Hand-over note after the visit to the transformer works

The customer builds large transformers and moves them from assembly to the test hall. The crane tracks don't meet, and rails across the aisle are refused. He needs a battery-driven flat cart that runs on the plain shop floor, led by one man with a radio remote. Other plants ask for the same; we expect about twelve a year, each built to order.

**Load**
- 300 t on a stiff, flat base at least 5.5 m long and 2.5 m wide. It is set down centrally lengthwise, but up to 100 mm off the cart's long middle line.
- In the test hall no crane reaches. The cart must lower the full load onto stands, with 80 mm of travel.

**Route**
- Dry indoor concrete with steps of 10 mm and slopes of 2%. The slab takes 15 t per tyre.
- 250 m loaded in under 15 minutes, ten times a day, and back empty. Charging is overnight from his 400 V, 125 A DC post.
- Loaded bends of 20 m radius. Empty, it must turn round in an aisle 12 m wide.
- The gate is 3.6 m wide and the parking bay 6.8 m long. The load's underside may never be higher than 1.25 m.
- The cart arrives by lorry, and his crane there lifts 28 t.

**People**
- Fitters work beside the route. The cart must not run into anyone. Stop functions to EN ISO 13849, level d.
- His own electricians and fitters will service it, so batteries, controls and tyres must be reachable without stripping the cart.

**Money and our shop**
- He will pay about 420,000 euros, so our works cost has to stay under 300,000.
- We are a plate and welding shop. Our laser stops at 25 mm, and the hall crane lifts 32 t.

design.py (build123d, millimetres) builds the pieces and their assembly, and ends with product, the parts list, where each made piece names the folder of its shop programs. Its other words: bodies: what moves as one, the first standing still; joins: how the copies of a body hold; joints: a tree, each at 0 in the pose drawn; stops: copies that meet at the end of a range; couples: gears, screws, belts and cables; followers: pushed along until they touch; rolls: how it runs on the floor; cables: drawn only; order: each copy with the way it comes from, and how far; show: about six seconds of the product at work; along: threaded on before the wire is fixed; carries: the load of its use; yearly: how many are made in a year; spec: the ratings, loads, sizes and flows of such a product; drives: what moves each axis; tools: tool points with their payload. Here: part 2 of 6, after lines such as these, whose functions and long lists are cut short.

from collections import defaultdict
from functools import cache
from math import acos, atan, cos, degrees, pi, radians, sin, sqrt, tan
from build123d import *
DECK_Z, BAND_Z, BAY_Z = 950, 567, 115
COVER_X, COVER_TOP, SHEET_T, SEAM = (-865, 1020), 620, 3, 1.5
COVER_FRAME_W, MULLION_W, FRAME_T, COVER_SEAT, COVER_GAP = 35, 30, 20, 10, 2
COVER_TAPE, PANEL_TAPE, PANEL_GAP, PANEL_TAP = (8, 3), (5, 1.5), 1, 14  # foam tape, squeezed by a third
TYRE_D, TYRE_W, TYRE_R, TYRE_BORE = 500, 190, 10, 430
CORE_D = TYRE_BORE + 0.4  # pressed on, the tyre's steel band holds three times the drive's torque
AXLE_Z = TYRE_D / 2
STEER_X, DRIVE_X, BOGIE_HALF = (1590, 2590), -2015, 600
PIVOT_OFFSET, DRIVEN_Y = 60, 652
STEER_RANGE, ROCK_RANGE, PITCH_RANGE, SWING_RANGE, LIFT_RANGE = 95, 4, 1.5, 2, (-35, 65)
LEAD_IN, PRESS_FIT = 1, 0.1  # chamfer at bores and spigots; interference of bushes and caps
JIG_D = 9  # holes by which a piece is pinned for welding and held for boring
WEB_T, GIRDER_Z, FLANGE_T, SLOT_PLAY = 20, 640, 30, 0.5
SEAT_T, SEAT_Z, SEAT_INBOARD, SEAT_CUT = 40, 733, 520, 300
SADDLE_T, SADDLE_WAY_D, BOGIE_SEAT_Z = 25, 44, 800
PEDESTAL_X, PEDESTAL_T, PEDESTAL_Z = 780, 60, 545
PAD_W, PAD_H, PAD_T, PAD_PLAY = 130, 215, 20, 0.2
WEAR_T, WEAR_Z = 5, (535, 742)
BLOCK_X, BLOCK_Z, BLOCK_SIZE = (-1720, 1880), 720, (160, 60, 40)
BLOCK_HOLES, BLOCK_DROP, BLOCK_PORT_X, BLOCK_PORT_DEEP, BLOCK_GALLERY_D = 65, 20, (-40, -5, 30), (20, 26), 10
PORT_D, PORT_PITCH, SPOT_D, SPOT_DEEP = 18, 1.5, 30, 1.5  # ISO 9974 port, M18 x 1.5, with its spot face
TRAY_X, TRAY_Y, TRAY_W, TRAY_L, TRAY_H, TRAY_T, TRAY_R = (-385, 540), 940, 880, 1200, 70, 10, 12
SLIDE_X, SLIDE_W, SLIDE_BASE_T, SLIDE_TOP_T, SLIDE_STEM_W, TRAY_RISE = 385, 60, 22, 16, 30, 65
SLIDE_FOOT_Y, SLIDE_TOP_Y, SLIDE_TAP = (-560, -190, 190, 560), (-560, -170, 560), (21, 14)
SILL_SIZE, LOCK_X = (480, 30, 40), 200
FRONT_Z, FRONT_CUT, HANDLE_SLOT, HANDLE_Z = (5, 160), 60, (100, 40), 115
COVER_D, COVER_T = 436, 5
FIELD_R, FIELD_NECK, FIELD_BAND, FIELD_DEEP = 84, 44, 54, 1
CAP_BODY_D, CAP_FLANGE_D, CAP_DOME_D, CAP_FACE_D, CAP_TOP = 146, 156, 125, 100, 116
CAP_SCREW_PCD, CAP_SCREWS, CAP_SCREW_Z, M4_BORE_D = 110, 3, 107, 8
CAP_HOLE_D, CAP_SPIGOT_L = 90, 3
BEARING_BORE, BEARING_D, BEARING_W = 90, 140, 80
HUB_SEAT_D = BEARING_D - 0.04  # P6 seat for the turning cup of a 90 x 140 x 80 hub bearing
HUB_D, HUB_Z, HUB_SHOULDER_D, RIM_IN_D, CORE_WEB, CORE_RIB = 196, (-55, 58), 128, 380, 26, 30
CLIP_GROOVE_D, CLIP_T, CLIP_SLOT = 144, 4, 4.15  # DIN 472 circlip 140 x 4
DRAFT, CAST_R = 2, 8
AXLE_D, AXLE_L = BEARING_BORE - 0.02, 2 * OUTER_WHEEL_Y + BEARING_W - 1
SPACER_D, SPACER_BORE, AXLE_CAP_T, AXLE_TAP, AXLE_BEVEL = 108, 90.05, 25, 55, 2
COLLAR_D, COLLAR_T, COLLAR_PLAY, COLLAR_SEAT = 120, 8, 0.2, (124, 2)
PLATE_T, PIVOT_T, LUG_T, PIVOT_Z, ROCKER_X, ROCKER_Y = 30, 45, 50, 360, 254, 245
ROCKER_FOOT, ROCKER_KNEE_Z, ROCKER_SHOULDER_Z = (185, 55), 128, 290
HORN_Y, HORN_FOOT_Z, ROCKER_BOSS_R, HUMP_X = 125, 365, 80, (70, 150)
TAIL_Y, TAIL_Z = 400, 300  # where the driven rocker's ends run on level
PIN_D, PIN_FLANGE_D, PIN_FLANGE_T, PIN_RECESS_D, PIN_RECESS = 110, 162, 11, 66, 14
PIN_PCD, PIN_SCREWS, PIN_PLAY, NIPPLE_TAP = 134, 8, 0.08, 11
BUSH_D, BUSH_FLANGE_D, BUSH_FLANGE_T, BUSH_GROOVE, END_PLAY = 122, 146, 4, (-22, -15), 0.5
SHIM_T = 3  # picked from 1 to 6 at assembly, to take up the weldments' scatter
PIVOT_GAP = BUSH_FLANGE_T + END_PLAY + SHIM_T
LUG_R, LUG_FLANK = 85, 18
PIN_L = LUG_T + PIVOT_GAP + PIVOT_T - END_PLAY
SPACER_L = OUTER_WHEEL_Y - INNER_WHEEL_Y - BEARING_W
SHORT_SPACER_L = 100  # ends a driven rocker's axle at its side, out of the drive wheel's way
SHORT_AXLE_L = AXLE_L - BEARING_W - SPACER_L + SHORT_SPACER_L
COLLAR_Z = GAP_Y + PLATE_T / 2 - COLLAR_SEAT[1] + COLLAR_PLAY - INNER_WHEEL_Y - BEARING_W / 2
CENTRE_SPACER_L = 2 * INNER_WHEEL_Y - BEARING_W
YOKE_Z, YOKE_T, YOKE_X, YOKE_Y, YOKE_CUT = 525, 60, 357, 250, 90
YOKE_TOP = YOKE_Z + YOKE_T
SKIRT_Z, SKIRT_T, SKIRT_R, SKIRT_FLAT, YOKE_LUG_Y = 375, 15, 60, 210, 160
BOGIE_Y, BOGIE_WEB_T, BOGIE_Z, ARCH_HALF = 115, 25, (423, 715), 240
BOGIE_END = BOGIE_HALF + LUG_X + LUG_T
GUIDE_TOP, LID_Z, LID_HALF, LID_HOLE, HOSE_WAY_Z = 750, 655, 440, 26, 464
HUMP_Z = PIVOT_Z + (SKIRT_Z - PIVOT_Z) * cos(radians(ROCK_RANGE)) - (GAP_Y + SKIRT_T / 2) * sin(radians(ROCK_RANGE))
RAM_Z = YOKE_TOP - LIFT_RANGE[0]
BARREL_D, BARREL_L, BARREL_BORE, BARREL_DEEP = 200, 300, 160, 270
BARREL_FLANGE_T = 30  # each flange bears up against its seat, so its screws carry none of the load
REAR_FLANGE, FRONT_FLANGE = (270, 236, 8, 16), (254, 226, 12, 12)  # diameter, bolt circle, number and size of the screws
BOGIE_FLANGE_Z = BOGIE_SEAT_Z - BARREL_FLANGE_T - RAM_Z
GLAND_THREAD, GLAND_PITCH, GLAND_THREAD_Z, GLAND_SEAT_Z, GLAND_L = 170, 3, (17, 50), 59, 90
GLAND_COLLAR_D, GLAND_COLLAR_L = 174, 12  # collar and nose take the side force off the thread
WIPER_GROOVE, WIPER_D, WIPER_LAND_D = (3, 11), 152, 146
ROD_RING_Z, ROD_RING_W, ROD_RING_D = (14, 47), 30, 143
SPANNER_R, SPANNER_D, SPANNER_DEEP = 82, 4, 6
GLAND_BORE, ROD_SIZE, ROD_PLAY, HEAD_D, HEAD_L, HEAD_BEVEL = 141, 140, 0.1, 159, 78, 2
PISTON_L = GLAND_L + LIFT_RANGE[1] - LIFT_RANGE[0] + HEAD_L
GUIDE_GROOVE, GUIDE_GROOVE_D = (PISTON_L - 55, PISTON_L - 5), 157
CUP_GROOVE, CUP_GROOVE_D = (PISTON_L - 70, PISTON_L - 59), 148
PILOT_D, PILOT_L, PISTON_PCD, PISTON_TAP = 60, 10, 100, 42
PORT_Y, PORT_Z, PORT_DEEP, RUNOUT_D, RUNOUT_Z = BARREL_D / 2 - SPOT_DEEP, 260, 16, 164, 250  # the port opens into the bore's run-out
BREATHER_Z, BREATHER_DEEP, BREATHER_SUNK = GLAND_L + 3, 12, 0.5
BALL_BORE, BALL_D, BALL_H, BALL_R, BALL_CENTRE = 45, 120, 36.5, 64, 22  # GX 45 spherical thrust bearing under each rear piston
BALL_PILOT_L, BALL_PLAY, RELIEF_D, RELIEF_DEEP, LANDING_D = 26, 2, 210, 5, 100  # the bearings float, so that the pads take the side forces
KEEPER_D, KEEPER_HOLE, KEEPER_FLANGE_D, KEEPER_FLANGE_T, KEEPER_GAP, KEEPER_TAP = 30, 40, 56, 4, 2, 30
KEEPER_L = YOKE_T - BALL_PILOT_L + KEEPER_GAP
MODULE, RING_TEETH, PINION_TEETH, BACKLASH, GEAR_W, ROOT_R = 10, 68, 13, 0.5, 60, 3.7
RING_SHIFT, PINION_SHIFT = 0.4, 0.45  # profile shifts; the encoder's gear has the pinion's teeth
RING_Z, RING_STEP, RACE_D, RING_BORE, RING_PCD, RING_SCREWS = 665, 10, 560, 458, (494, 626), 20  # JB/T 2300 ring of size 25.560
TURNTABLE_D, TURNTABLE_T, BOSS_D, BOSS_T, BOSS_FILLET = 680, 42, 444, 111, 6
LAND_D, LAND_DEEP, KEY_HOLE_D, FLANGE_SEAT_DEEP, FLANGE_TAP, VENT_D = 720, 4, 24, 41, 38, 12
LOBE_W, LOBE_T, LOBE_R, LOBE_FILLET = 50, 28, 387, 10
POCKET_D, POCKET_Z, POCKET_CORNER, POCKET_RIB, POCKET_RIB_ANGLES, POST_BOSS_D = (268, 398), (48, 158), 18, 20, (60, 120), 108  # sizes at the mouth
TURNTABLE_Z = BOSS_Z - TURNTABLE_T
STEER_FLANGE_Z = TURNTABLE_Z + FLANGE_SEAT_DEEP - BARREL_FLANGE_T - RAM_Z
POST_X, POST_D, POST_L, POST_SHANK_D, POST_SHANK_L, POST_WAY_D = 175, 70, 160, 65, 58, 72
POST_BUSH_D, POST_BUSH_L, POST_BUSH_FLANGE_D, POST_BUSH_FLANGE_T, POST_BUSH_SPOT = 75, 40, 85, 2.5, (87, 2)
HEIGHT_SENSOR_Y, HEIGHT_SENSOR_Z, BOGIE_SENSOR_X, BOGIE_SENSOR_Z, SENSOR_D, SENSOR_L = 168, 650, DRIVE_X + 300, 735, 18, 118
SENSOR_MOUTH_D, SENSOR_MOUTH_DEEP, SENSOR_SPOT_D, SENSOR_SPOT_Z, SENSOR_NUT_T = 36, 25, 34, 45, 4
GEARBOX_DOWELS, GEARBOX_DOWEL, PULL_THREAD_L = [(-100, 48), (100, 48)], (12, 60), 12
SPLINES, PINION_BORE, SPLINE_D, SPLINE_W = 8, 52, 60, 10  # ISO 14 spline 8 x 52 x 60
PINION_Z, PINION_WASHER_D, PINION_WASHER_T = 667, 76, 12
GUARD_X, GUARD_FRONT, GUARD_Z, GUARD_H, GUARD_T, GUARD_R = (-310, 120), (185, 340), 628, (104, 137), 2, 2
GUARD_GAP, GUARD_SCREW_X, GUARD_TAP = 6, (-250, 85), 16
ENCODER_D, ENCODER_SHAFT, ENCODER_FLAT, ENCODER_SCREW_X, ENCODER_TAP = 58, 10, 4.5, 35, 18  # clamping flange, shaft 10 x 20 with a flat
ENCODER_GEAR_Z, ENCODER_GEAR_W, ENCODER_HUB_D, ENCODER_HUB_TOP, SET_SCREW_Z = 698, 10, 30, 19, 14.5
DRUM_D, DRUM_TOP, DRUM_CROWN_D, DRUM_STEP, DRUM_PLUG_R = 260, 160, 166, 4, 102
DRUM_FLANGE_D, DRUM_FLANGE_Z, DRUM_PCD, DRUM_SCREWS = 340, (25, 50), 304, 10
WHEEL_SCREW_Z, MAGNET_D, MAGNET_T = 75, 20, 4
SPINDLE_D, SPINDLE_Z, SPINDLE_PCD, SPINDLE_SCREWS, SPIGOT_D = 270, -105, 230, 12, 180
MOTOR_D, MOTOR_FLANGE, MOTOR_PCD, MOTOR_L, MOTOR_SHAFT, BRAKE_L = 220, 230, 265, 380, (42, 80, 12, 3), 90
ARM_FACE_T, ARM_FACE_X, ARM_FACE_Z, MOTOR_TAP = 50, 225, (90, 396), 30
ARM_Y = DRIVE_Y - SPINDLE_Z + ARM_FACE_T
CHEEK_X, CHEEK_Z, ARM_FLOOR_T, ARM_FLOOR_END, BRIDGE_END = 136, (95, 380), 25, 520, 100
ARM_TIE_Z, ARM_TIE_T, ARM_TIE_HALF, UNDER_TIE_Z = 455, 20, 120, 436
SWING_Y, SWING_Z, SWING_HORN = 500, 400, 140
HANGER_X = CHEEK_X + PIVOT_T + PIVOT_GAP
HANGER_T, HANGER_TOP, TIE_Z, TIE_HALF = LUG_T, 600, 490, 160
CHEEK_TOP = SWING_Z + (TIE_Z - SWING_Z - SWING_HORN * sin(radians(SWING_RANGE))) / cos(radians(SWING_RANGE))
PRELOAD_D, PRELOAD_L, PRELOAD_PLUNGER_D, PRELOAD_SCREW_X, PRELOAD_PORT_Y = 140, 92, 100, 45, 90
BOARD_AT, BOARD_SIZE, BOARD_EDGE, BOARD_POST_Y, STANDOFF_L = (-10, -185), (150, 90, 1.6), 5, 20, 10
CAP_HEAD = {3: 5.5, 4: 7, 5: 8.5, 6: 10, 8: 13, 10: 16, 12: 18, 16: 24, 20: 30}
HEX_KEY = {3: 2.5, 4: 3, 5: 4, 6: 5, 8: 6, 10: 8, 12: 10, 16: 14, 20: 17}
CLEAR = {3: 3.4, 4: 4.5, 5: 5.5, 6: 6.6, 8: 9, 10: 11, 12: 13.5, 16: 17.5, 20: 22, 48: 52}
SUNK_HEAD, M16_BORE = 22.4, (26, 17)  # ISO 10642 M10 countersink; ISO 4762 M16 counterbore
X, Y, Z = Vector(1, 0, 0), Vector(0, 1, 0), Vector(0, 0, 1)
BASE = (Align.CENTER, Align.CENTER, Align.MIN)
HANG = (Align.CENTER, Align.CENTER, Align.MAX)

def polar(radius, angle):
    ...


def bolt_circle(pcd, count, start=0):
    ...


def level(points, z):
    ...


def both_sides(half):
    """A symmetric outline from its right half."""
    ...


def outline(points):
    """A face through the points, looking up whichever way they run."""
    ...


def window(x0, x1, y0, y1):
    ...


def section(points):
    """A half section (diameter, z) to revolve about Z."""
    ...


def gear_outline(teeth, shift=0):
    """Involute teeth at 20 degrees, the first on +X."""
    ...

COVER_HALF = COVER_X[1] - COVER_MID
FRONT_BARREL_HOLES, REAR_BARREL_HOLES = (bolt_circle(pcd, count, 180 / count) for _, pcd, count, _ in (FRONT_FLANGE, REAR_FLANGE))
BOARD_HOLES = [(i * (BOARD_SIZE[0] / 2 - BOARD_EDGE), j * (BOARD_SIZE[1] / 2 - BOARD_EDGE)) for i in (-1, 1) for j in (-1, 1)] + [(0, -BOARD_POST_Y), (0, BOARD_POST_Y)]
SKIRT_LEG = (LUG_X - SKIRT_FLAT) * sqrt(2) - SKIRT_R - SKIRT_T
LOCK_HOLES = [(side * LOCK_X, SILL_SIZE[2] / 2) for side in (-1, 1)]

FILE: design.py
@cache
def make_tray_sill():
    """The tray's front plate stops against it, and is locked to it."""
    with BuildPart() as sill:
        extrude(window(-SILL_SIZE[0] / 2, SILL_SIZE[0] / 2, 0, SILL_SIZE[2]), amount=SILL_SIZE[1])
        with Locations(LOCK_HOLES):
            Hole(5)
    return sill.part


@cache
def make_tray_front():
    """The slot takes a hand or a hook."""
    with BuildPart() as front:
        with BuildSketch() as plate:
            add(window(-SILL_SIZE[0] / 2, SILL_SIZE[0] / 2, *FRONT_Z))
            chamfer(plate.vertices().group_by(Axis.Y)[-1], FRONT_CUT)
            with Locations((0, HANDLE_Z)):
                SlotCenterToCenter(*HANDLE_SLOT, mode=Mode.SUBTRACT)
        extrude(amount=TRAY_T)
        with Locations(LOCK_HOLES):
            Hole(CLEAR[10] / 2)
    return front.part


@cache
def make_oil_block():
    """Shares one hose among a corner's rams: the inlet is at the end, three outlets look outboard."""
    length, width, height = BLOCK_SIZE
    with BuildPart() as block:
        Box(length, width, height, align=BASE)
        with Locations([(x, 0, height) for x in BLOCK_PORT_X]):
            CounterBoreHole(PORT_D / 2, SPOT_D / 2, SPOT_DEEP, BLOCK_PORT_DEEP[1])
        with Locations(Plane((length / 2, 0, height / 2), z_dir=X)):
            CounterBoreHole(PORT_D / 2, SPOT_D / 2, SPOT_DEEP, BLOCK_PORT_DEEP[0])
            Hole(BLOCK_GALLERY_D / 2, length / 2 - BLOCK_PORT_X[0])
        with Locations([(side * BLOCK_HOLES, BLOCK_DROP) for side in (-1, 1)]):
            Hole(CLEAR[8] / 2)
    return block.part


@cache
def make_relay_board():
    with BuildPart() as board:
        Box(*BOARD_SIZE, align=BASE)
        with Locations(BOARD_HOLES):
            Hole(4.3 / 2)
    return board.part


# ---------------------------------------------------------------- wheels and rockers

TAPER = tan(radians(DRAFT))
CORE_JIG = bolt_circle(290, 8, 22.5)
SIDE_JIG = [(x, AXLE_Z + y) for x in (-110, 110) for y in (-100, 0)]
END_JIG = [(x, PIVOT_Z + y) for x, y in (polar(95, -30), polar(95, -150))]
DRIVEN_END_JIG = [(PIVOT_OFFSET + x, y) for x, y in END_JIG] + [(TAIL_Y, AXLE_Z)]
CHEEK_JIG = [(0, AXLE_Z), (SWING_Y - 110, SWING_Z), (SWING_Y + 110, SWING_Z + 30)]
FACE_JIG = [(x, AXLE_Z + y) for x in (20 - ARM_FACE_X, ARM_FACE_X - 20) for y in (-100, 100)]


RIB_TOP, RIB_KNEE, RIB_R = TYRE_W / 2 - 3, 105, 6


def wheel_rib(hub_face):
    """Rises from the middle of the web, between hub and rim."""
    with BuildPart() as rib:
        with BuildSketch(Plane.XZ):
            foot, far = BEARING_D / 2 + 15, RIM_IN_D / 2 + 10
            add(outline([(foot, 0), (far, 0), (far, RIB_TOP), (RIB_KNEE, RIB_TOP), (foot, hub_face - 8)]))
        extrude(amount=CORE_RIB / 2, both=True)
        with BuildSketch(Plane.YZ):
            add(outline(both_sides([(CORE_RIB / 2, 0), (CORE_RIB / 2 - TAPER * RIB_TOP / 2, RIB_TOP)])))
        extrude(amount=CORE_D / 2, mode=Mode.INTERSECT)
    return rib.part


@cache
def wheel_casting():
    """A middle web with four ribs on each side, staggered."""
    rim, web, seat = TYRE_W / 2, CORE_WEB / 2, BEARING_W / 2
    rim_in, hub = RIM_IN_D + 2 * TAPER * (rim - web), [HUB_D - 2 * TAPER * (abs(z) - web) for z in HUB_Z]
    front_rib, back_rib = wheel_rib(HUB_Z[1]), Rot(180, 0, 0) * wheel_rib(-HUB_Z[0])
    with BuildPart() as core:
        with BuildSketch(Plane.XZ) as half:
            add(outline([(d / 2, z) for d, z in [
                (HUB_SHOULDER_D, HUB_Z[0]), (hub[0], HUB_Z[0]), (HUB_D, -web), (RIM_IN_D, -web), (rim_in, -rim),
                (CORE_D - 2 * LEAD_IN, -rim), (CORE_D, LEAD_IN - rim), (CORE_D, rim - LEAD_IN), (CORE_D - 2 * LEAD_IN, rim),
                (rim_in, rim), (RIM_IN_D, web), (HUB_D, web), (hub[1], HUB_Z[1]), (HUB_SEAT_D + 2 * LEAD_IN, HUB_Z[1]),
                (HUB_SEAT_D, HUB_Z[1] - LEAD_IN), (HUB_SEAT_D, -seat), (HUB_SHOULDER_D, -seat)]]))
            fillet([v for v in half.vertices() if abs(v.Y) == web], CAST_R)
        revolve(axis=Axis.Z)
        with PolarLocations(0, 4):
            add(front_rib)
        with PolarLocations(0, 4, 45):
            add(back_rib)
        flanks = [f for f in core.faces().filter_by(GeomType.PLANE) if abs(f.normal_at().Z) < 0.1]
        fillet([e for f in flanks for e in f.edges() if e.geom_type != GeomType.LINE or abs(e.center().Z) < web + 1], RIB_R)
    return core.part


@cache
def make_wheel_core():
    """Rim, front of the hub and bearing seat are machined."""
    with BuildPart() as core:
        add(wheel_casting())
        with Locations((0, 0, BEARING_W / 2)):
            Cylinder(CLIP_GROOVE_D / 2, CLIP_SLOT, align=BASE, mode=Mode.SUBTRACT)
        with Locations(CORE_JIG):
            Hole(JIG_D / 2)
    return core.part


DRIVE_RECESS_D, DRIVE_RECESS, DRIVE_FLOOR_D = DRUM_FLANGE_D + 4, 4, RIM_IN_D - 10
DRIVE_MOUTH_D = DRIVE_FLOOR_D + 2 * TAPER * (TYRE_W / 2 + DRUM_FLANGE_Z[1])
DRUM_HOLES = bolt_circle(DRUM_PCD, DRUM_SCREWS)


@cache
def make_drive_core():
    """A cast cup whose bottom is bolted from outside to the drum of the wheel drive, so that the wheel comes off alone."""
    rim, back = TYRE_W / 2, DRUM_FLANGE_Z[1]
    with BuildPart() as core:
        with BuildSketch(Plane.XZ) as half:
            add(outline([(d / 2, z) for d, z in [
                (DRUM_D + 2 * LEAD_IN, back), (DRIVE_RECESS_D, back), (DRIVE_RECESS_D, back - DRIVE_RECESS), (DRIVE_FLOOR_D, back - DRIVE_RECESS), (DRIVE_MOUTH_D, -rim),
                (CORE_D - 2 * LEAD_IN, -rim), (CORE_D, LEAD_IN - rim), (CORE_D, rim - LEAD_IN), (CORE_D - 2 * LEAD_IN, rim), (DRUM_D, rim), (DRUM_D, back + LEAD_IN)]]))
            fillet([v for v in half.vertices() if v.X == DRIVE_FLOOR_D / 2], CAST_R)
        revolve(axis=Axis.Z)
        with Locations(level(DRUM_HOLES, rim)):
            CounterBoreHole(CLEAR[16] / 2, M16_BORE[0] / 2, rim - WHEEL_SCREW_Z)
    return core.part


@cache
def make_drive_cover():
    """Hides the wheel's screws. Magnets on its back hold it to every second head."""
    with BuildPart() as cover:
        Cylinder(COVER_D / 2, SHEET_T, align=BASE)
        Hole(DRUM_D / 2 + 0.5)
    return cover.part


def cover_field():
    """One of four sunk fields, open at the rim."""
    out = COVER_D / 2 + 10
    with BuildSketch() as field:
        add(outline([(FIELD_R, -FIELD_NECK), (FIELD_NECK + FIELD_BAND, -FIELD_NECK), (out, FIELD_BAND - out),
                     (out, out - FIELD_BAND), (FIELD_NECK + FIELD_BAND, FIELD_NECK), (FIELD_R, FIELD_NECK)]))
        fillet([v for v in field.vertices() if v.X == FIELD_R], 9)
    return field.sketch


@cache
def make_wheel_cover():
    with BuildPart() as cover:
        Cylinder(COVER_D / 2, COVER_T, align=BASE)
        Hole(CAP_BODY_D / 2)
        with BuildSketch(Plane.XY.offset(COVER_T)):
            with PolarLocations(0, 4):
                add(cover_field())
        extrude(amount=-FIELD_DEEP, mode=Mode.SUBTRACT)
    return cover.part


CAP_Z = (HUB_Z[1] - 12, TYRE_W / 2 + COVER_T)
CAP_ROOM = (116, 96)
CAP_SEATS = (HUB_SEAT_D + PRESS_FIT, CAP_BODY_D + PRESS_FIT)
CAP_BACK = [(BEARING_D - 2, CAP_Z[0]), (CAP_SEATS[0], CAP_Z[0] + 2), (CAP_SEATS[0], HUB_Z[1]), (CAP_BODY_D - 1, HUB_Z[1]),
            (CAP_BODY_D - 1, CAP_Z[1] - 8), (CAP_SEATS[1], CAP_Z[1] - 7), (CAP_SEATS[1], CAP_Z[1]), (CAP_FLANGE_D, CAP_Z[1])]
CAP_LID_Z, CAP_HOLES = CAP_Z[1] + 3, bolt_circle(CAP_SCREW_PCD, CAP_SCREWS, 30)
LID_BACK = [(CAP_HOLE_D - 2, CAP_LID_Z - CAP_SPIGOT_L), (CAP_HOLE_D - 0.2, CAP_LID_Z - CAP_SPIGOT_L + LEAD_IN), (CAP_HOLE_D - 0.2, CAP_LID_Z), (CAP_DOME_D, CAP_LID_Z)]
LID_FRONT = [(CAP_FACE_D, CAP_TOP), (CAP_DOME_D, CAP_TOP - 6)]


@cache
def make_hub_cap():
    with BuildPart() as cap:
        revolve(section([(CAP_HOLE_D, CAP_ROOM[1]), CAP_ROOM, (CAP_ROOM[0], CAP_Z[0]), *CAP_BACK, (CAP_FLANGE_D, CAP_LID_Z), (CAP_HOLE_D, CAP_LID_Z)]), axis=Axis.Z)
        with Locations(CAP_HOLES):
            Hole(2)
    return cap.part


@cache
def make_cap_lid():
    """Opens the way to the axle's screw."""
    with BuildPart() as lid:
        revolve(section([(0, LID_BACK[0][1]), *LID_BACK, *reversed(LID_FRONT), (0, CAP_TOP)]), axis=Axis.Z)
        with Locations(level(CAP_HOLES, CAP_TOP)):
            CounterBoreHole(CLEAR[4] / 2, M4_BORE_D / 2, CAP_TOP - CAP_SCREW_Z)
    return lid.part


def tapped_axle(length):
    with BuildPart() as axle:
        Cylinder(AXLE_D / 2, length)
        chamfer(axle.edges().filter_by(GeomType.CIRCLE), AXLE_BEVEL)
        with Locations((0, 0, -length / 2), (0, 0, length / 2)):
            Hole(10, AXLE_TAP)
    return axle.part


@cache
def make_axle():
    return tapped_axle(AXLE_L)


@cache
def make_short_axle():
    return tapped_axle(SHORT_AXLE_L)


def collar(outside, bore, length):
    with BuildPart() as tube:
        Cylinder(outside / 2, length, align=BASE)
        Hole(bore / 2)
        chamfer(tube.edges().filter_by(GeomType.CIRCLE), LEAD_IN)
    return tube.part


SLEEVE_D = SPACER_D - 0.05
SLEEVE_NOSE = [(SLEEVE_D - 2 * LEAD_IN, 0), (SLEEVE_D, LEAD_IN), (SLEEVE_D, COLLAR_Z), (COLLAR_D, COLLAR_Z)]
SLEEVE_TAIL = [(SPACER_D - 2 * LEAD_IN, SPACER_L), (SPACER_D, SPACER_L - LEAD_IN), (SPACER_D, COLLAR_Z + COLLAR_T), (COLLAR_D, COLLAR_Z + COLLAR_T)]
SHORT_TAIL = [(COLLAR_D - 2 * LEAD_IN, SHORT_SPACER_L), (COLLAR_D, SHORT_SPACER_L - LEAD_IN)]


def collared_spacer(tail):
    """Slides in through the rocker's side, so that the axle's screws clamp all the cones whatever the fork's width; its collar locates them."""
    length = tail[0][1]
    with BuildPart() as spacer:
        revolve(section([(SPACER_BORE, LEAD_IN), (SPACER_BORE + 2 * LEAD_IN, 0), *SLEEVE_NOSE, *reversed(tail),
                         (SPACER_BORE + 2 * LEAD_IN, length), (SPACER_BORE, length - LEAD_IN)]), axis=Axis.Z)
    return spacer.part


@cache
def make_wheel_spacer():
    return collared_spacer(SLEEVE_TAIL)


@cache
def make_short_spacer():
    return collared_spacer(SHORT_TAIL)


@cache
def make_centre_spacer():
    return collar(SPACER_D, SPACER_BORE, CENTRE_SPACER_L)


@cache
def make_axle_cap():
    return collar(SPACER_D, CLEAR[20], AXLE_CAP_T)


@cache
def make_rocker_side():
    with BuildPart() as side:
        extrude(outline(both_sides([ROCKER_FOOT, (ROCKER_X, ROCKER_KNEE_Z), (ROCKER_X, ROCKER_SHOULDER_Z),
                                    (HUMP_X[1], ROCKER_SHOULDER_Z), (HUMP_X[0], HUMP_Z)])), amount=PLATE_T)
        with Locations((0, AXLE_Z, PLATE_T)):
            Hole(COLLAR_SEAT[0] / 2, COLLAR_SEAT[1])
        with Locations((0, AXLE_Z, PLATE_T - COLLAR_SEAT[1])):
            CounterSinkHole(SPACER_D / 2, SPACER_D / 2 + LEAD_IN, counter_sink_angle=90)
        with Locations(SIDE_JIG):
            Hole(JIG_D / 2)
    return side.part


def horn(y, pivot_y=0):
    """The corner that meets a bogie's web at the end of the rocker's range."""
    return y, PIVOT_Z + (BOGIE_Z[0] - PIVOT_Z - abs(y - pivot_y) * sin(radians(ROCK_RANGE))) / cos(radians(ROCK_RANGE))


ROCKER_FLANK = [(ROCKER_Y, ROCKER_KNEE_Z), (ROCKER_Y, ROCKER_SHOULDER_Z), (HORN_Y, HORN_FOOT_Z)]


@cache
def make_rocker_end():
    """Its horns stop the rocker against a bogie's webs."""
    with BuildPart() as end:
        with BuildSketch():
            add(outline(both_sides([*ROCKER_FLANK, horn(HORN_Y)])))
            with Locations((0, PIVOT_Z)):
                Circle(ROCKER_BOSS_R)
        extrude(amount=PIVOT_T)
        with Locations((0, PIVOT_Z, PIVOT_T)):
            CounterSinkHole(BUSH_D / 2, BUSH_D / 2 + LEAD_IN, counter_sink_angle=90)
        with Locations(END_JIG):
            Hole(JIG_D / 2)
    return end.part


@cache
def make_driven_rocker_end():
    """It runs on past the drive wheel to the plate that carries the wheel drive."""
    tail, foot = DRIVEN_Y - SPINDLE_Z, ARM_FACE_Z[0]
    with BuildPart() as end:
        with BuildSketch():
            add(outline([*((-y, z) for y, z in ROCKER_FLANK), horn(-HORN_Y, PIVOT_OFFSET), horn(HORN_Y, PIVOT_OFFSET), (2 * HORN_Y, HORN_FOOT_Z),
                         (TAIL_Y, TAIL_Z), (tail, TAIL_Z), (tail, foot), (HORN_Y, foot), (0, ROCKER_KNEE_Z)]))
            with Locations((PIVOT_OFFSET, PIVOT_Z)):
                Circle(ROCKER_BOSS_R)
        extrude(amount=PIVOT_T)
        with Locations((PIVOT_OFFSET, PIVOT_Z, PIVOT_T), Plane((PIVOT_OFFSET, PIVOT_Z, 0), z_dir=-Z)):
            CounterSinkHole(BUSH_D / 2, BUSH_D / 2 + LEAD_IN, counter_sink_angle=90)
        with Locations(DRIVEN_END_JIG):
            Hole(JIG_D / 2)
    return end.part


def bush_outside(outside, length, flange_d):
    """From the nose up to the flange."""
    return [(outside - 1, -length), (outside + PRESS_FIT, 2 - length), (outside + PRESS_FIT, 0), (flange_d, 0)]


def flanged_bush(bore, outside, length, flange_d, flange_t):
    with BuildPart() as bush:
        revolve(section([(bore, -length), *bush_outside(outside, length, flange_d), (flange_d, flange_t),
                         (bore + 2 * LEAD_IN, flange_t), (bore, flange_t - LEAD_IN)]), axis=Axis.Z)
        with Locations((0, 0, BUSH_GROOVE[0])):
            Cylinder(GREASE_GROOVE_D / 2, BUSH_GROOVE[1] - BUSH_GROOVE[0], align=BASE, mode=Mode.SUBTRACT)
    return bush.part


# A bush's bore closes to its nominal size as it is pressed in.
PIVOT_BUSH = (PIN_D + PRESS_FIT, BUSH_D, PIVOT_T, BUSH_FLANGE_D, BUSH_FLANGE_T)
GREASE_GROOVE_D = PIN_D + 3


@cache
def make_pivot_bush():
    return flanged_bush(*PIVOT_BUSH)


@cache
def make_pivot_shim():
    """The face on which a bush's flange runs."""
    with BuildPart() as shim:
        Cylinder(BUSH_FLANGE_D / 2, SHIM_T, align=BASE)
        Hole(PIN_D / 2 + 0.25)
    return shim.part


PIN_HOLES = bolt_circle(PIN_PCD, PIN_SCREWS, 180 / PIN_SCREWS)
PIN_OUTSIDE = [(PIN_D - 3, -PIN_L), (PIN_D - PIN_PLAY, 3 - PIN_L), (PIN_D - PIN_PLAY, 0), (PIN_FLANGE_D, 0)]
GREASE_Z = sum(BUSH_GROOVE) / 2 - PIVOT_GAP - LUG_T


@cache
def make_pivot_pin():
    with BuildPart() as pin:
        revolve(section([(0, -PIN_L), *PIN_OUTSIDE, (PIN_FLANGE_D, PIN_FLANGE_T - LEAD_IN), (PIN_FLANGE_D - 2 * LEAD_IN, PIN_FLANGE_T), (0, PIN_FLANGE_T)]), axis=Axis.Z)
        with Locations((0, 0, PIN_FLANGE_T)):
            Hole(PIN_RECESS_D / 2, PIN_RECESS)
            with Locations(PIN_HOLES):
                CounterSinkHole(CLEAR[10] / 2, SUNK_HEAD / 2, depth=PIN_FLANGE_T, counter_sink_angle=90)
        with Locations((0, 0, PIN_FLANGE_T - PIN_RECESS)):
            Hole(5, NIPPLE_TAP)  # M10 x 1 grease nipple
            Cylinder(3, PIN_FLANGE_T - PIN_RECESS - GREASE_Z + 4, align=HANG, mode=Mode.SUBTRACT)
        with Locations(Plane((0, 0, GREASE_Z), z_dir=X)):
            Cylinder(2.5, PIN_D, align=BASE, mode=Mode.SUBTRACT)
    return pin.part


def pin_plate(shape, centre, thickness=LUG_T, either_way=False):
    """A plate with the bore and the tapped holes of a pivot pin."""
    with BuildPart() as plate:
        extrude(shape, amount=thickness)
        if either_way:
            with Locations(Plane((*centre, 0), z_dir=-Z)):
                CounterSinkHole(PIN_D / 2, PIN_D / 2 + LEAD_IN, counter_sink_angle=90)
        with Locations((*centre, thickness)):
            CounterSinkHole(PIN_D / 2, PIN_D / 2 + LEAD_IN, counter_sink_angle=90)
            with Locations(PIN_HOLES):
                Hole(5)
    return plate.part

def lug_outline(half, shoulder_z, pivot_y=0):
    with BuildSketch() as lug:
        add(window(-half, half, shoulder_z, YOKE_Z))
        x, drop = polar(LUG_R, LUG_FLANK)
        with Locations((pivot_y, 0)):
            add(outline(both_sides([(x, PIVOT_Z - drop), (x + (shoulder_z - PIVOT_Z + drop) * tan(radians(LUG_FLANK)), shoulder_z)])))
        with Locations((pivot_y, PIVOT_Z)):
            Circle(LUG_R)
        add(window(half, 2 * half, shoulder_z, YOKE_Z), mode=Mode.SUBTRACT)
    return lug.sketch


@cache
def make_yoke_lug():
    return pin_plate(lug_outline(YOKE_LUG_Y, SKIRT_Z), (0, PIVOT_Z))


@cache
def make_bogie_lug():
    return pin_plate(lug_outline(BOGIE_Y, BOGIE_Z[0]), (0, PIVOT_Z))


@cache
def make_offset_lug():
    return pin_plate(lug_outline(BOGIE_Y, BOGIE_Z[0], PIVOT_OFFSET), (PIVOT_OFFSET, PIVOT_Z), either_way=True)


# ---------------------------------------------------------------- yoke, bogie and drive arm

PISTON_HOLES = bolt_circle(PISTON_PCD, 4, 45)


@cache
def make_yoke_plate():
    with BuildPart() as plate:
        with BuildSketch() as plan:
            Rectangle(2 * YOKE_X, 2 * YOKE_Y)
            chamfer(plan.vertices(), YOKE_CUT)
        extrude(amount=YOKE_T)
        with Locations((0, 0, YOKE_T)):
            CounterSinkHole(PILOT_D / 2, PILOT_D / 2 + LEAD_IN, counter_sink_angle=90)
            with Locations(PISTON_HOLES):
                Hole(CLEAR[16] / 2)
            with GridLocations(2 * POST_X, 0, 2, 1):
                CounterSinkHole(POST_SHANK_D / 2, POST_SHANK_D / 2 + LEAD_IN, counter_sink_angle=90)
    return plate.part


@cache
def make_yoke_skirt():
    """A plate with both ends bent 45 degrees toward the lugs; its outer face lies on z = 0."""
    height, outer = YOKE_Z - SKIRT_Z, SKIRT_R + SKIRT_T
    leg = Plane((SKIRT_FLAT + outer * sin(pi / 4), 0, outer * (1 - cos(pi / 4))), x_dir=(1, 0, 1), z_dir=(-1, 0, 1))
    with BuildPart() as skirt:
        extrude(window(0, SKIRT_FLAT, 0, height), amount=SKIRT_T)
        with BuildSketch(Plane.YZ.offset(SKIRT_FLAT)):
            add(window(0, height, 0, SKIRT_T))
        revolve(axis=Axis((SKIRT_FLAT, 0, outer), -Y), revolution_arc=45)
        with BuildSketch(leg):
            add(window(0, SKIRT_LEG, 0, height))
        extrude(amount=SKIRT_T)
        mirror(about=Plane.YZ)
    return skirt.part


@cache
def make_bogie_web():
    """Arched over the wheels; near each end it rises between the guide pads."""
    rise, guide = YOKE_Z - BOGIE_Z[0], PAD_W / 2 + 5
    with BuildPart() as web:
        with BuildSketch():
            add(outline(both_sides([
                (BOGIE_HALF - ARCH_HALF, BOGIE_Z[0]), (BOGIE_HALF - ARCH_HALF + rise, YOKE_Z), (BOGIE_HALF + ARCH_HALF - rise, YOKE_Z),
                (BOGIE_HALF + ARCH_HALF, BOGIE_Z[0]), (BOGIE_END, BOGIE_Z[0]), (BOGIE_END, YOKE_TOP),
                (PEDESTAL_X + guide, GUIDE_TOP), (PEDESTAL_X - guide, GUIDE_TOP), (PEDESTAL_X - guide - GUIDE_TOP + BOGIE_Z[1], BOGIE_Z[1])])))
            with Locations((0, HOSE_WAY_Z)):
                Circle(SADDLE_WAY_D / 2, mode=Mode.SUBTRACT)  # the preload hose
        extrude(amount=BOGIE_WEB_T)
    return web.part


@cache
def make_wear_plate():
    """Bare stainless, on which a guide pad slides. A bogie's four are faced parallel after welding."""
    with BuildPart() as plate:
        extrude(window(-PAD_W / 2, PAD_W / 2, *WEAR_Z), amount=WEAR_T)
    return plate.part


PRELOAD_HOLES = [(-PRELOAD_SCREW_X, 0), (PRELOAD_SCREW_X, 0)]
BASE_JIG = [(ram + x, y) for ram in (-BOGIE_HALF, BOGIE_HALF) for x in (-140, 140) for y in (-70, 70)]  # they also drain the girder


@cache
def make_bogie_base():
    """A thrust bearing lies in each pocket; the relief round it clears the barrel when the bogie pitches."""
    with BuildPart() as base:
        Box(2 * BOGIE_END, 2 * BOGIE_Y, YOKE_T, align=BASE)
        with Locations((-BOGIE_HALF, 0, YOKE_T), (BOGIE_HALF, 0, YOKE_T)):
            Hole(RELIEF_D / 2, RELIEF_DEEP)
            CounterBoreHole(KEEPER_HOLE / 2, (BALL_D + BALL_PLAY) / 2, BALL_H)
        with Locations(PRELOAD_HOLES):
            Hole(CLEAR[12] / 2)
        with Locations(BASE_JIG):
            Hole(JIG_D / 2)
    return base.part


@cache
def make_bogie_lid():
    """Closes the girder to a box, which takes the twist between its two rockers."""
    with BuildPart() as lid:
        Box(2 * LID_HALF, 2 * BOGIE_Y, WEB_T, align=BASE)
        with Locations(PRELOAD_HOLES):
            Hole(LID_HOLE / 2)
    return lid.part


@cache
def make_bogie_stiffener():
    with BuildPart() as stiffener:
        extrude(window(-BOGIE_Y, BOGIE_Y, YOKE_TOP, GUIDE_TOP), amount=PLATE_T)
    return stiffener.part


@cache
def make_arm_hanger():
    root, end, low = BOGIE_Y + BOGIE_WEB_T, SWING_Y + TIE_HALF, SWING_Z - LUG_R
    return pin_plate(outline([(root, BOGIE_Z[0]), (SWING_Y - 2 * LUG_R - 40, BOGIE_Z[0]), (SWING_Y - 70, low), (SWING_Y + 70, low),
                              (end, BOGIE_Z[0]), (end, TIE_Z + PLATE_T + 10), (SWING_Y, HANGER_TOP), (root, HANGER_TOP)]), (SWING_Y, SWING_Z), HANGER_T, either_way=True)


@cache
def make_hanger_tie():
    with BuildPart() as tie:
        extrude(window(-HANGER_X, HANGER_X, BOGIE_Y + BOGIE_WEB_T, SWING_Y + TIE_HALF), amount=PLATE_T)
    return tie.part


MOTOR_HOLES = bolt_circle(MOTOR_PCD, 4, 45)


def motor_face(half):
    """Carries the wheel drive on its underside and the motor on top."""
    with BuildPart() as face:
        extrude(window(-half, half, *ARM_FACE_Z), amount=ARM_FACE_T)
        with Locations((0, AXLE_Z, ARM_FACE_T)):
            CounterSinkHole(SPIGOT_D / 2, SPIGOT_D / 2 + LEAD_IN, counter_sink_angle=90)
            with Locations(bolt_circle(SPINDLE_PCD, SPINDLE_SCREWS)):
                CounterBoreHole(CLEAR[16] / 2, M16_BORE[0] / 2, M16_BORE[1])
            with Locations(MOTOR_HOLES):
                Hole(6, MOTOR_TAP)
        with Locations(FACE_JIG):
            Hole(JIG_D / 2)
    return face.part


@cache
def make_arm_face():
    return motor_face(ARM_FACE_X)


@cache
def make_rocker_face():
    return motor_face(ROCKER_X + PIVOT_T)


@cache
def make_arm_cheek():
    """Its top edge stops the arm against the hanger's tie, both ways."""
    tail = SWING_Y + SWING_HORN
    with BuildPart() as cheek:
        extrude(outline([(ARM_Y, CHEEK_Z[0]), (ARM_FLOOR_END, CHEEK_Z[0]), (tail, CHEEK_Z[1]), (tail, CHEEK_TOP), (SWING_Y - SWING_HORN, CHEEK_TOP),
                         (SWING_Y - 2 * SWING_HORN + 30, CHEEK_Z[1]), (ARM_Y, CHEEK_Z[1])]), amount=PIVOT_T)
        with Locations((SWING_Y, SWING_Z, PIVOT_T), Plane((SWING_Y, SWING_Z, 0), z_dir=-Z)):
            CounterSinkHole(BUSH_D / 2, BUSH_D / 2 + LEAD_IN, counter_sink_angle=90)
        with Locations(CHEEK_JIG):
            Hole(JIG_D / 2)
    return cheek.part


@cache
def make_arm_bridge():
    with BuildPart() as bridge:
        extrude(window(-CHEEK_X - PIVOT_T, CHEEK_X + PIVOT_T, ARM_Y, BRIDGE_END), amount=PLATE_T)
    return bridge.part


@cache
def make_arm_floor():
    with BuildPart() as floor:
        extrude(window(-CHEEK_X, CHEEK_X, ARM_Y, ARM_FLOOR_END), amount=ARM_FLOOR_T)
    return floor.part


@cache
def make_arm_tie():
    """Closes the arm to a box at the pivot; the motor slides out under it."""
    with BuildPart() as tie:
        Box(2 * CHEEK_X, 2 * ARM_TIE_HALF, ARM_TIE_T, align=BASE)
    return tie.part


# ---------------------------------------------------------------- rams

BARREL_SKIN = BARREL_D - 0.1
BARREL_LIP, BARREL_TOP = [(BARREL_SKIN - 2 * LEAD_IN, 0), (BARREL_SKIN, LEAD_IN)], [(BARREL_SKIN - 6, BARREL_L), (BARREL_SKIN, BARREL_L - 3)]
BARREL_MOUTH = [(GLAND_COLLAR_D + 2 * LEAD_IN, 0), (GLAND_COLLAR_D, LEAD_IN), (GLAND_COLLAR_D, GLAND_COLLAR_L + 2)]
BARREL_THREAD = [(GLAND_THREAD, GLAND_COLLAR_L + 4), (GLAND_THREAD, GLAND_THREAD_Z[1]), (GLAND_THREAD + 1, GLAND_THREAD_Z[1]), (GLAND_THREAD + 1, GLAND_SEAT_Z)]
BARREL_LEAD = [(BARREL_BORE + 2, GLAND_SEAT_Z), (BARREL_BORE, GLAND_SEAT_Z + 3)]
BARREL_INSIDE = [*BARREL_MOUTH, *BARREL_THREAD, *BARREL_LEAD, (BARREL_BORE, RUNOUT_Z), (RUNOUT_D, RUNOUT_Z), (RUNOUT_D, BARREL_DEEP)]


def barrel(flange_z, flange, holes):
    with BuildPart() as body:
        revolve(section([*BARREL_INSIDE, (0, BARREL_DEEP), (0, BARREL_L), *BARREL_TOP, *reversed(BARREL_LIP)]), axis=Axis.Z)
        with BuildSketch(Plane.XY.offset(flange_z)):
            Circle(flange[0] / 2)
            Circle(BARREL_SKIN / 2, mode=Mode.SUBTRACT)
            with Locations(holes):
                Circle(CLEAR[flange[3]] / 2, mode=Mode.SUBTRACT)
        extrude(amount=BARREL_FLANGE_T)
        with Locations(Plane((0, PORT_Y, PORT_Z), z_dir=Y)):
            Cylinder(SPOT_D / 2, SPOT_DEEP, align=BASE, mode=Mode.SUBTRACT)
            Hole(PORT_D / 2, PORT_Y - BARREL_BORE / 2)
        with Locations(Plane((0, -BARREL_D / 2, BREATHER_Z), z_dir=-Y)):
            Hole(5, BREATHER_DEEP)  # M10 x 1 breather of the rod side
            Hole(2, 25)
    return body.part


FRONT_BARREL, REAR_BARREL = (STEER_FLANGE_Z, FRONT_FLANGE, FRONT_BARREL_HOLES), (BOGIE_FLANGE_Z, REAR_FLANGE, REAR_BARREL_HOLES)


@cache
def make_front_barrel():
    return barrel(*FRONT_BARREL)


@cache
def make_rear_barrel():
    return barrel(*REAR_BARREL)


GLAND_NOSE, GLAND_NECK, GLAND_COLLAR = BARREL_BORE - 0.08, GLAND_THREAD - 5, GLAND_COLLAR_D - 0.08
GLAND_FRONT = [(GLAND_NOSE - 3, GLAND_L), (GLAND_NOSE, GLAND_L - 3), (GLAND_NOSE, GLAND_SEAT_Z), (GLAND_NECK, GLAND_SEAT_Z), (GLAND_NECK, GLAND_THREAD_Z[1]),
               (GLAND_THREAD, GLAND_THREAD_Z[1] - 2.5)]
GLAND_OUTSIDE = [*GLAND_FRONT, (GLAND_THREAD, GLAND_THREAD_Z[0]), (GLAND_NECK, GLAND_THREAD_Z[0]), (GLAND_NECK, GLAND_COLLAR_L), (GLAND_COLLAR, GLAND_COLLAR_L), (GLAND_COLLAR, 0)]


@cache
def make_ram_gland():
    """The rod runs in two rings and clears the iron; the mouth is opened for the wiper's lip. No oil stands on this side of the piston."""
    with BuildPart() as gland:
        revolve(section([(GLAND_BORE, 0), (GLAND_BORE, GLAND_L - LEAD_IN), (GLAND_BORE + 2 * LEAD_IN, GLAND_L), *GLAND_OUTSIDE]), axis=Axis.Z)
        with Locations((0, 0, WIPER_GROOVE[0])):
            Cylinder(WIPER_D / 2, WIPER_GROOVE[1] - WIPER_GROOVE[0], align=BASE, mode=Mode.SUBTRACT)
        Cylinder(WIPER_LAND_D / 2, WIPER_GROOVE[0], align=BASE, mode=Mode.SUBTRACT)
        with Locations([(0, 0, z) for z in ROD_RING_Z]):
            Cylinder(ROD_RING_D / 2, ROD_RING_W, align=BASE, mode=Mode.SUBTRACT)
        with PolarLocations(SPANNER_R, 4):
            Hole(SPANNER_D / 2, SPANNER_DEEP)  # for a pin spanner
    return gland.part


ROD_D = ROD_SIZE - ROD_PLAY
PISTON_HEAD = [(HEAD_D - 2 * HEAD_BEVEL, PISTON_L), (HEAD_D, PISTON_L - HEAD_BEVEL)]
LANDING = [(LANDING_D, BARREL_DEEP), (LANDING_D, PISTON_L)]


def piston_rod(pilot_d, pilot_l):
    return [(pilot_d - 2, -pilot_l), (pilot_d - 0.1, 1 - pilot_l), (pilot_d - 0.1, 0), (ROD_D - 3, 0), (ROD_D, 5), (ROD_D, PISTON_L - HEAD_L), (HEAD_D, PISTON_L - HEAD_L)]


def groove(floor_d, z0, z1):
    return section([(floor_d, z0), (BARREL_BORE, z0), (BARREL_BORE, z1), (floor_d, z1)])


def piston(rod, head):
    """Head and rod in one; the guide strip runs in the oil."""
    with BuildPart() as blank:
        revolve(section([(0, rod[0][1]), *rod, *reversed(head), (0, head[0][1])]), axis=Axis.Z)
        revolve([groove(GUIDE_GROOVE_D, *GUIDE_GROOVE), groove(CUP_GROOVE_D, *CUP_GROOVE)], axis=Axis.Z, mode=Mode.SUBTRACT)
    return blank.part


FRONT_PISTON, REAR_PISTON = (piston_rod(PILOT_D, PILOT_L), PISTON_HEAD), (piston_rod(BALL_BORE, BALL_PILOT_L), LANDING + PISTON_HEAD)


@cache
def make_front_piston():
    with BuildPart() as front:
        add(piston(*FRONT_PISTON))
        with Locations(PISTON_HOLES):
            Hole(8, PISTON_TAP)
    return front.part


@cache
def make_rear_piston():
    """Its pilot carries the ball washer; shut, its crown lands on the barrel's floor."""
    with BuildPart() as rear:
        add(piston(*REAR_PISTON))
        with Locations((0, 0, -BALL_PILOT_L)):
            Hole(6, KEEPER_TAP)
    return rear.part


KEEPER_OUTSIDE = [(KEEPER_D - 2 * LEAD_IN, KEEPER_L), (KEEPER_D, KEEPER_L - LEAD_IN), (KEEPER_D, 0), (KEEPER_FLANGE_D, 0), (KEEPER_FLANGE_D, -KEEPER_FLANGE_T)]


@cache
def make_keeper():
    """Hangs the bogie on its piston when the wheels are off the floor."""
    with BuildPart() as keeper:
        revolve(section([(0, KEEPER_L), *KEEPER_OUTSIDE, (0, -KEEPER_FLANGE_T)]), axis=Axis.Z)
        Hole(CLEAR[12] / 2)
    return keeper.part


# ---------------------------------------------------------------- steering

POSTS = [(-POST_X, 0), (POST_X, 0)]
KEY_HOLES = bolt_circle(RING_PCD[0], 2, 90)
TABLE_JIG = [hole for angle in (38, 102, 142) for hole in bolt_circle(2 * HEIGHT_SENSOR_Y, 2, angle)]  # they also drain the pockets
FLANGE_SEAT_D, TURNTABLE_H = FRONT_FLANGE[0] + 2, TURNTABLE_T + BOSS_T
VENT_Z = RAM_Z + BREATHER_Z - TURNTABLE_Z


def turntable_outline():
    with BuildSketch() as plan:
        Circle(TURNTABLE_D / 2)
        add(window(-LOBE_W / 2, LOBE_W / 2, -LOBE_R, 0))
        fillet([v for v in plan.vertices() if -LOBE_R < v.Y < -LOBE_W], LOBE_FILLET)
    return plan.sketch


def turntable_pockets():
    """Six, between the hub, the outer wall, the ribs and the posts' bosses."""
    with BuildPart() as pockets:
        with BuildSketch(Plane((0, 0, POCKET_Z[1]), x_dir=X, z_dir=-Z)) as mouths:
            Circle(POCKET_D[1] / 2)
            Circle(POCKET_D[0] / 2, mode=Mode.SUBTRACT)
            with Locations(POSTS):
                Circle(POST_BOSS_D / 2, mode=Mode.SUBTRACT)
            for angle in POCKET_RIB_ANGLES:
                Rectangle(BOSS_D, POCKET_RIB, rotation=angle, mode=Mode.SUBTRACT)
            fillet(mouths.vertices(), POCKET_CORNER)
        extrude(amount=POCKET_Z[1] - POCKET_Z[0], taper=DRAFT)
        fillet(pockets.edges().group_by(Axis.Z)[0], CAST_R)
    return pockets.part


@cache
def make_turntable():
    """Table, boss and lobe are one casting. The ram comes in from below, and its flange bears up against the boss, which is deep enough
    to ring both posts. The lobe passes under the limit switches and ends at the stop blocks.
    A key reaches the fixed ring's screws through two holes as the table turns."""
    below, rim, pockets = Plane.XY.rotated((180, 0, 0)), BOSS_D / 2 + 2 * BOSS_FILLET, turntable_pockets()
    with BuildPart() as table:
        extrude(turntable_outline(), amount=TURNTABLE_T + LOBE_T)
        with Locations((0, 0, TURNTABLE_T)):
            Cylinder(LAND_D / 2, LOBE_T, align=BASE, mode=Mode.SUBTRACT)
        with BuildSketch(Plane.XY.offset(TURNTABLE_T)):  # the ring's land leaves a spigot that centres it
            Circle(LAND_D / 2)
            Circle(RACE_D / 2, mode=Mode.SUBTRACT)
        extrude(amount=-LAND_DEEP, mode=Mode.SUBTRACT)
        with BuildSketch(Plane.XZ) as half:
            add(outline([(0, 0), (rim, 0), (rim, TURNTABLE_T), (BOSS_D / 2, TURNTABLE_T), (BOSS_D / 2 - TAPER * BOSS_T, TURNTABLE_H), (0, TURNTABLE_H)]))
            fillet([v for v in half.vertices() if v.X == BOSS_D / 2], BOSS_FILLET)
        revolve(axis=Axis.Z)
        add(pockets, mode=Mode.SUBTRACT)
        Cylinder(FLANGE_SEAT_D / 2, FLANGE_SEAT_DEEP, align=BASE, mode=Mode.SUBTRACT)
        with Locations(below.offset(-FLANGE_SEAT_DEEP)):
            CounterSinkHole(BARREL_D / 2, BARREL_D / 2 + LEAD_IN, counter_sink_angle=90)
            with Locations(FRONT_BARREL_HOLES):
                Hole(FRONT_FLANGE[3] / 2, FLANGE_TAP)
        with Locations(below.offset(-POST_BUSH_SPOT[1])):
            with Locations(POSTS):
                Cylinder(POST_BUSH_SPOT[0] / 2, POST_BUSH_SPOT[1], align=BASE, mode=Mode.SUBTRACT)
                CounterSinkHole(POST_BUSH_D / 2, POST_BUSH_D / 2 + LEAD_IN, POST_BUSH_L + 1, 90)
                Hole(POST_WAY_D / 2)
        with Locations((0, HEIGHT_SENSOR_Y)):
            Cylinder(SENSOR_MOUTH_D / 2, SENSOR_MOUTH_DEEP, align=BASE, mode=Mode.SUBTRACT)
        with Locations((0, HEIGHT_SENSOR_Y, POCKET_Z[0])):
            CounterBoreHole(SENSOR_D / 2, SENSOR_SPOT_D / 2, POCKET_Z[0] - SENSOR_SPOT_Z)
        with Locations(Plane((0, 0, VENT_Z), z_dir=-Y)):
            Cylinder(VENT_D / 2, BOSS_D / 2, align=BASE, mode=Mode.SUBTRACT)  # to the ram's breather
        for d, centres in ((KEY_HOLE_D, KEY_HOLES), (JIG_D, TABLE_JIG)):
            with Locations(centres):
                Hole(d / 2)
        with Locations(below):
            with Locations(bolt_circle(RING_PCD[1], RING_SCREWS)):
                CounterBoreHole(CLEAR[16] / 2, M16_BORE[0] / 2, M16_BORE[1])
    return table.part


POST_SHANK = [(POST_SHANK_D - 2, -POST_SHANK_L), (POST_SHANK_D + PRESS_FIT, 3 - POST_SHANK_L), (POST_SHANK_D + PRESS_FIT, 0), (POST_D - 0.1, 0)]
POST_TOP = [(POST_D - 4, POST_L), (POST_D - 0.1, POST_L - 5)]


@cache
def make_guide_post():
    with BuildPart() as post:
        revolve(section([(0, -POST_SHANK_L), *POST_SHANK, *reversed(POST_TOP), (0, POST_L)]), axis=Axis.Z)
    return post.part


def spline_corners(play=0):
    """The splines' flanks and crests; between them the outline stays inside the bore."""
    root, crest, half = PINION_BORE / 2 - 1, SPLINE_D / 2 - 10 * play, (SPLINE_W - play) / 2
    corners = both_sides([(half, root), (half, crest - 0.5), (half - 0.15, crest - 0.15), (half - 0.5, crest)])
    return [tuple(Vector(corner).rotate(Axis.Z, k * 360 / SPLINES))[:2] for k in range(SPLINES) for corner in corners]


@cache
def make_pinion():
    with BuildPart() as pinion:
        extrude(gear_outline(PINION_TEETH, PINION_SHIFT), amount=GEAR_W)
        with Locations((0, 0, GEAR_W)):
            CounterSinkHole(PINION_BORE / 2, PINION_BORE / 2 + LEAD_IN, counter_sink_angle=90)
        extrude(outline(spline_corners()), amount=GEAR_W, mode=Mode.SUBTRACT)
    return pinion.part


@cache
def make_pinion_washer():
    return collar(PINION_WASHER_D, CLEAR[16], PINION_WASHER_T)


@cache
def make_encoder_gear():
    with BuildPart() as gear:
        extrude(gear_outline(PINION_TEETH, PINION_SHIFT), amount=ENCODER_GEAR_W)
        Cylinder(ENCODER_HUB_D / 2, ENCODER_HUB_TOP, align=BASE)
        Hole(ENCODER_SHAFT / 2)
        with Locations(Plane((ENCODER_HUB_D / 2, 0, SET_SCREW_Z), z_dir=X)):
            Cylinder(2, ENCODER_HUB_D / 2, align=HANG, mode=Mode.SUBTRACT)
    return gear.part


GUARD_BEND = GUARD_R + GUARD_T
GUARD_FLAT = (GUARD_X[0] + GUARD_BEND, GUARD_X[1] - GUARD_BEND, SEAT_INBOARD - GUARD_R)
# Each wall: where its bend starts and the way that it runs, its length and its height
GUARD_WALLS = [((GUARD_FLAT[0], GUARD_FRONT[0]), 90, GUARD_FLAT[2] - GUARD_FRONT[0], GUARD_H[0]),
               ((GUARD_FLAT[0], GUARD_FLAT[2]), 0, GUARD_FLAT[1] - GUARD_FLAT[0], GUARD_H[1]),
               ((GUARD_FLAT[1], GUARD_FLAT[2]), -90, GUARD_FLAT[2] - GUARD_FRONT[1], GUARD_H[0])]
GUARD_SCREW_Z = SEAT_Z + SEAT_T / 2 - GUARD_Z


def guard_floor():
    with BuildSketch() as floor:
        add(window(*GUARD_FLAT[:2], GUARD_FRONT[0], GUARD_FLAT[2]))
        Circle(TURNTABLE_D / 2 + GUARD_GAP, mode=Mode.SUBTRACT)
    return floor.sketch


@cache
def make_gear_guard():
    """A pan under the pinion and the encoder's gear, screwed to the seat's edge."""
    with BuildPart() as guard:
        extrude(guard_floor(), amount=GUARD_T)
        for start, angle, length, height in GUARD_WALLS:
            with BuildSketch(Plane(start, x_dir=polar(1, angle + 90), z_dir=polar(1, angle))):
                with Locations((0, GUARD_BEND)):
                    Circle(GUARD_BEND)
                    Circle(GUARD_R, mode=Mode.SUBTRACT)
                add(window(0, GUARD_BEND, 0, GUARD_BEND), mode=Mode.INTERSECT)
                add(window(GUARD_R, GUARD_BEND, GUARD_BEND, height))
            extrude(amount=length)
        with Locations([Plane((x, SEAT_INBOARD, GUARD_SCREW_Z), z_dir=Y) for x in GUARD_SCREW_X]):
            Hole(CLEAR[6] / 2, GUARD_BEND)
    return guard.part


# ---------------------------------------------------------------- bought parts

@cache
def make_cap_screw(d, length):
    with BuildPart() as screw:
        Cylinder(CAP_HEAD[d] / 2, d, align=BASE)
        chamfer(screw.edges().sort_by(Axis.Z)[-1], d / 10)
        Cylinder(d / 2, length, align=HANG)
        with BuildSketch(Plane.XY.offset(d)):
            RegularPolygon(HEX_KEY[d] / 2, 6, major_radius=False)
        extrude(amount=-0.55 * d, mode=Mode.SUBTRACT)
    return screw.part


@cache
def make_button_screw(d, length):
    head, height = {5: (9.5, 2.75), 10: (17.5, 5.5)}[d]
    with BuildPart() as screw:
        with BuildSketch(Plane.XZ):
            with BuildLine():
                Polyline((0.38 * d, height), (0, height), (0, -length), (d / 2, -length), (d / 2, 0), (head / 2, 0), (head / 2, 0.08 * d))
                RadiusArc((0.38 * d, height), (head / 2, 0.08 * d), head * 0.6)
            make_face()
        revolve(axis=Axis.Z)
        with BuildSketch(Plane.XY.offset(height)):
            RegularPolygon(0.3 * d, 6, major_radius=False)
        extrude(amount=-0.6 * height, mode=Mode.SUBTRACT)
    return screw.part


@cache
def make_sunk_screw(d, length):
    with BuildPart() as screw:
        revolve(section([(0, 0), (SUNK_HEAD, 0), (d, (d - SUNK_HEAD) / 2), (d, -length), (0, -length)]), axis=Axis.Z)
        with BuildSketch():
            RegularPolygon(0.3 * d, 6, major_radius=False)
        extrude(amount=-0.44 * d, mode=Mode.SUBTRACT)
    return screw.part


@cache
def make_set_screw():
    with BuildPart() as screw:
        Cylinder(2, 10, align=HANG)
        with BuildSketch():
            RegularPolygon(1, 6, major_radius=False)
        extrude(amount=-2.5, mode=Mode.SUBTRACT)
    return screw.part


def turned(*points):
    with BuildPart() as part:
        revolve(section(points), axis=Axis.Z)
    return part.part


def sleeve(bore, outside, z0, z1):
    return turned((bore, z0), (outside, z0), (outside, z1), (bore, z1))


def hexagon_fitting(flats, hexagon_z, *points):
    with BuildPart() as fitting:
        revolve(section(points), axis=Axis.Z)
        with BuildSketch(Plane.XY.offset(hexagon_z[0])):
            RegularPolygon(flats / 2, 6, major_radius=False)
            if points[0][0]:
                Circle(points[0][0] / 2, mode=Mode.SUBTRACT)
        extrude(amount=hexagon_z[1] - hexagon_z[0])
    return fitting.part


@cache
def make_dowel(d, length):
    return turned((0, 0), (0.8 * d, 0), (d, d / 10), (d, length - d / 10), (0.8 * d, length), (0, length))


@cache
def make_pull_dowel():
    """ISO 8735: a puller screws into its lower end."""
    with BuildPart() as dowel:
        add(make_dowel(*GEARBOX_DOWEL))
        Hole(3, PULL_THREAD_L)
    return dowel.part


@cache
def make_magnet():
    with BuildPart() as magnet:
        Cylinder(MAGNET_D / 2, MAGNET_T, align=BASE)
    return magnet.part


@cache
def make_post_bush():
    bore, outside = POST_D + PRESS_FIT, POST_BUSH_D + 0.04
    return turned((bore, -POST_BUSH_L), (outside - 1, -POST_BUSH_L), (outside, 2 - POST_BUSH_L), (outside, 0), (POST_BUSH_FLANGE_D, 0),
                  (POST_BUSH_FLANGE_D, POST_BUSH_FLANGE_T), (bore, POST_BUSH_FLANGE_T))


SLIDE_FOOT_HOLES, SLIDE_TOP_HOLES = [(0, y) for y in SLIDE_FOOT_Y], [(0, y) for y in SLIDE_TOP_Y]


@cache
def make_slide_base():
    # Fixed and middle member in one, without their balls
    with BuildPart() as base:
        Box(SLIDE_W, TRAY_L, TRAY_RISE - SLIDE_TOP_T - 2, align=BASE)
        with Locations((0, 0, SLIDE_BASE_T)):
            Box(SLIDE_STEM_W + 0.2, TRAY_L, TRAY_RISE, align=BASE, mode=Mode.SUBTRACT)
        with Locations(SLIDE_FOOT_HOLES):
            Hole(5, SLIDE_TAP[0])
    return base.part


@cache
def make_slide_top():
    with BuildPart() as top:
        with Locations((0, 0, TRAY_RISE)):
            Box(SLIDE_W, TRAY_L, SLIDE_TOP_T, align=HANG)
            Box(SLIDE_STEM_W, TRAY_L, TRAY_RISE - SLIDE_BASE_T - 0.1, align=HANG)
            with Locations(SLIDE_TOP_HOLES):
                Hole(4, SLIDE_TAP[1])
    return top.part


@cache
def make_cover_washer():
    return sleeve(10.5, 20, 0, COVER_GAP)


@cache
def make_panel_washer():
    return sleeve(5.3, 10, 0, PANEL_GAP)


@cache
def make_cover_gasket():
    """Along the top and down both ends; the gap at the sill stays open as a drain."""
    x, z, (width, thickness) = COVER_HALF - COVER_FRAME_W, COVER_TOP - COVER_FRAME_W, COVER_TAPE
    with BuildPart() as gasket:
        with BuildSketch():
            add(window(-x - width + 0.5, x + width - 0.5, BAY_Z, z + width - 0.5))
            add(window(0.5 - x, x - 0.5, BAY_Z, z - 0.5), mode=Mode.SUBTRACT)
        extrude(amount=thickness)
    return gasket.part
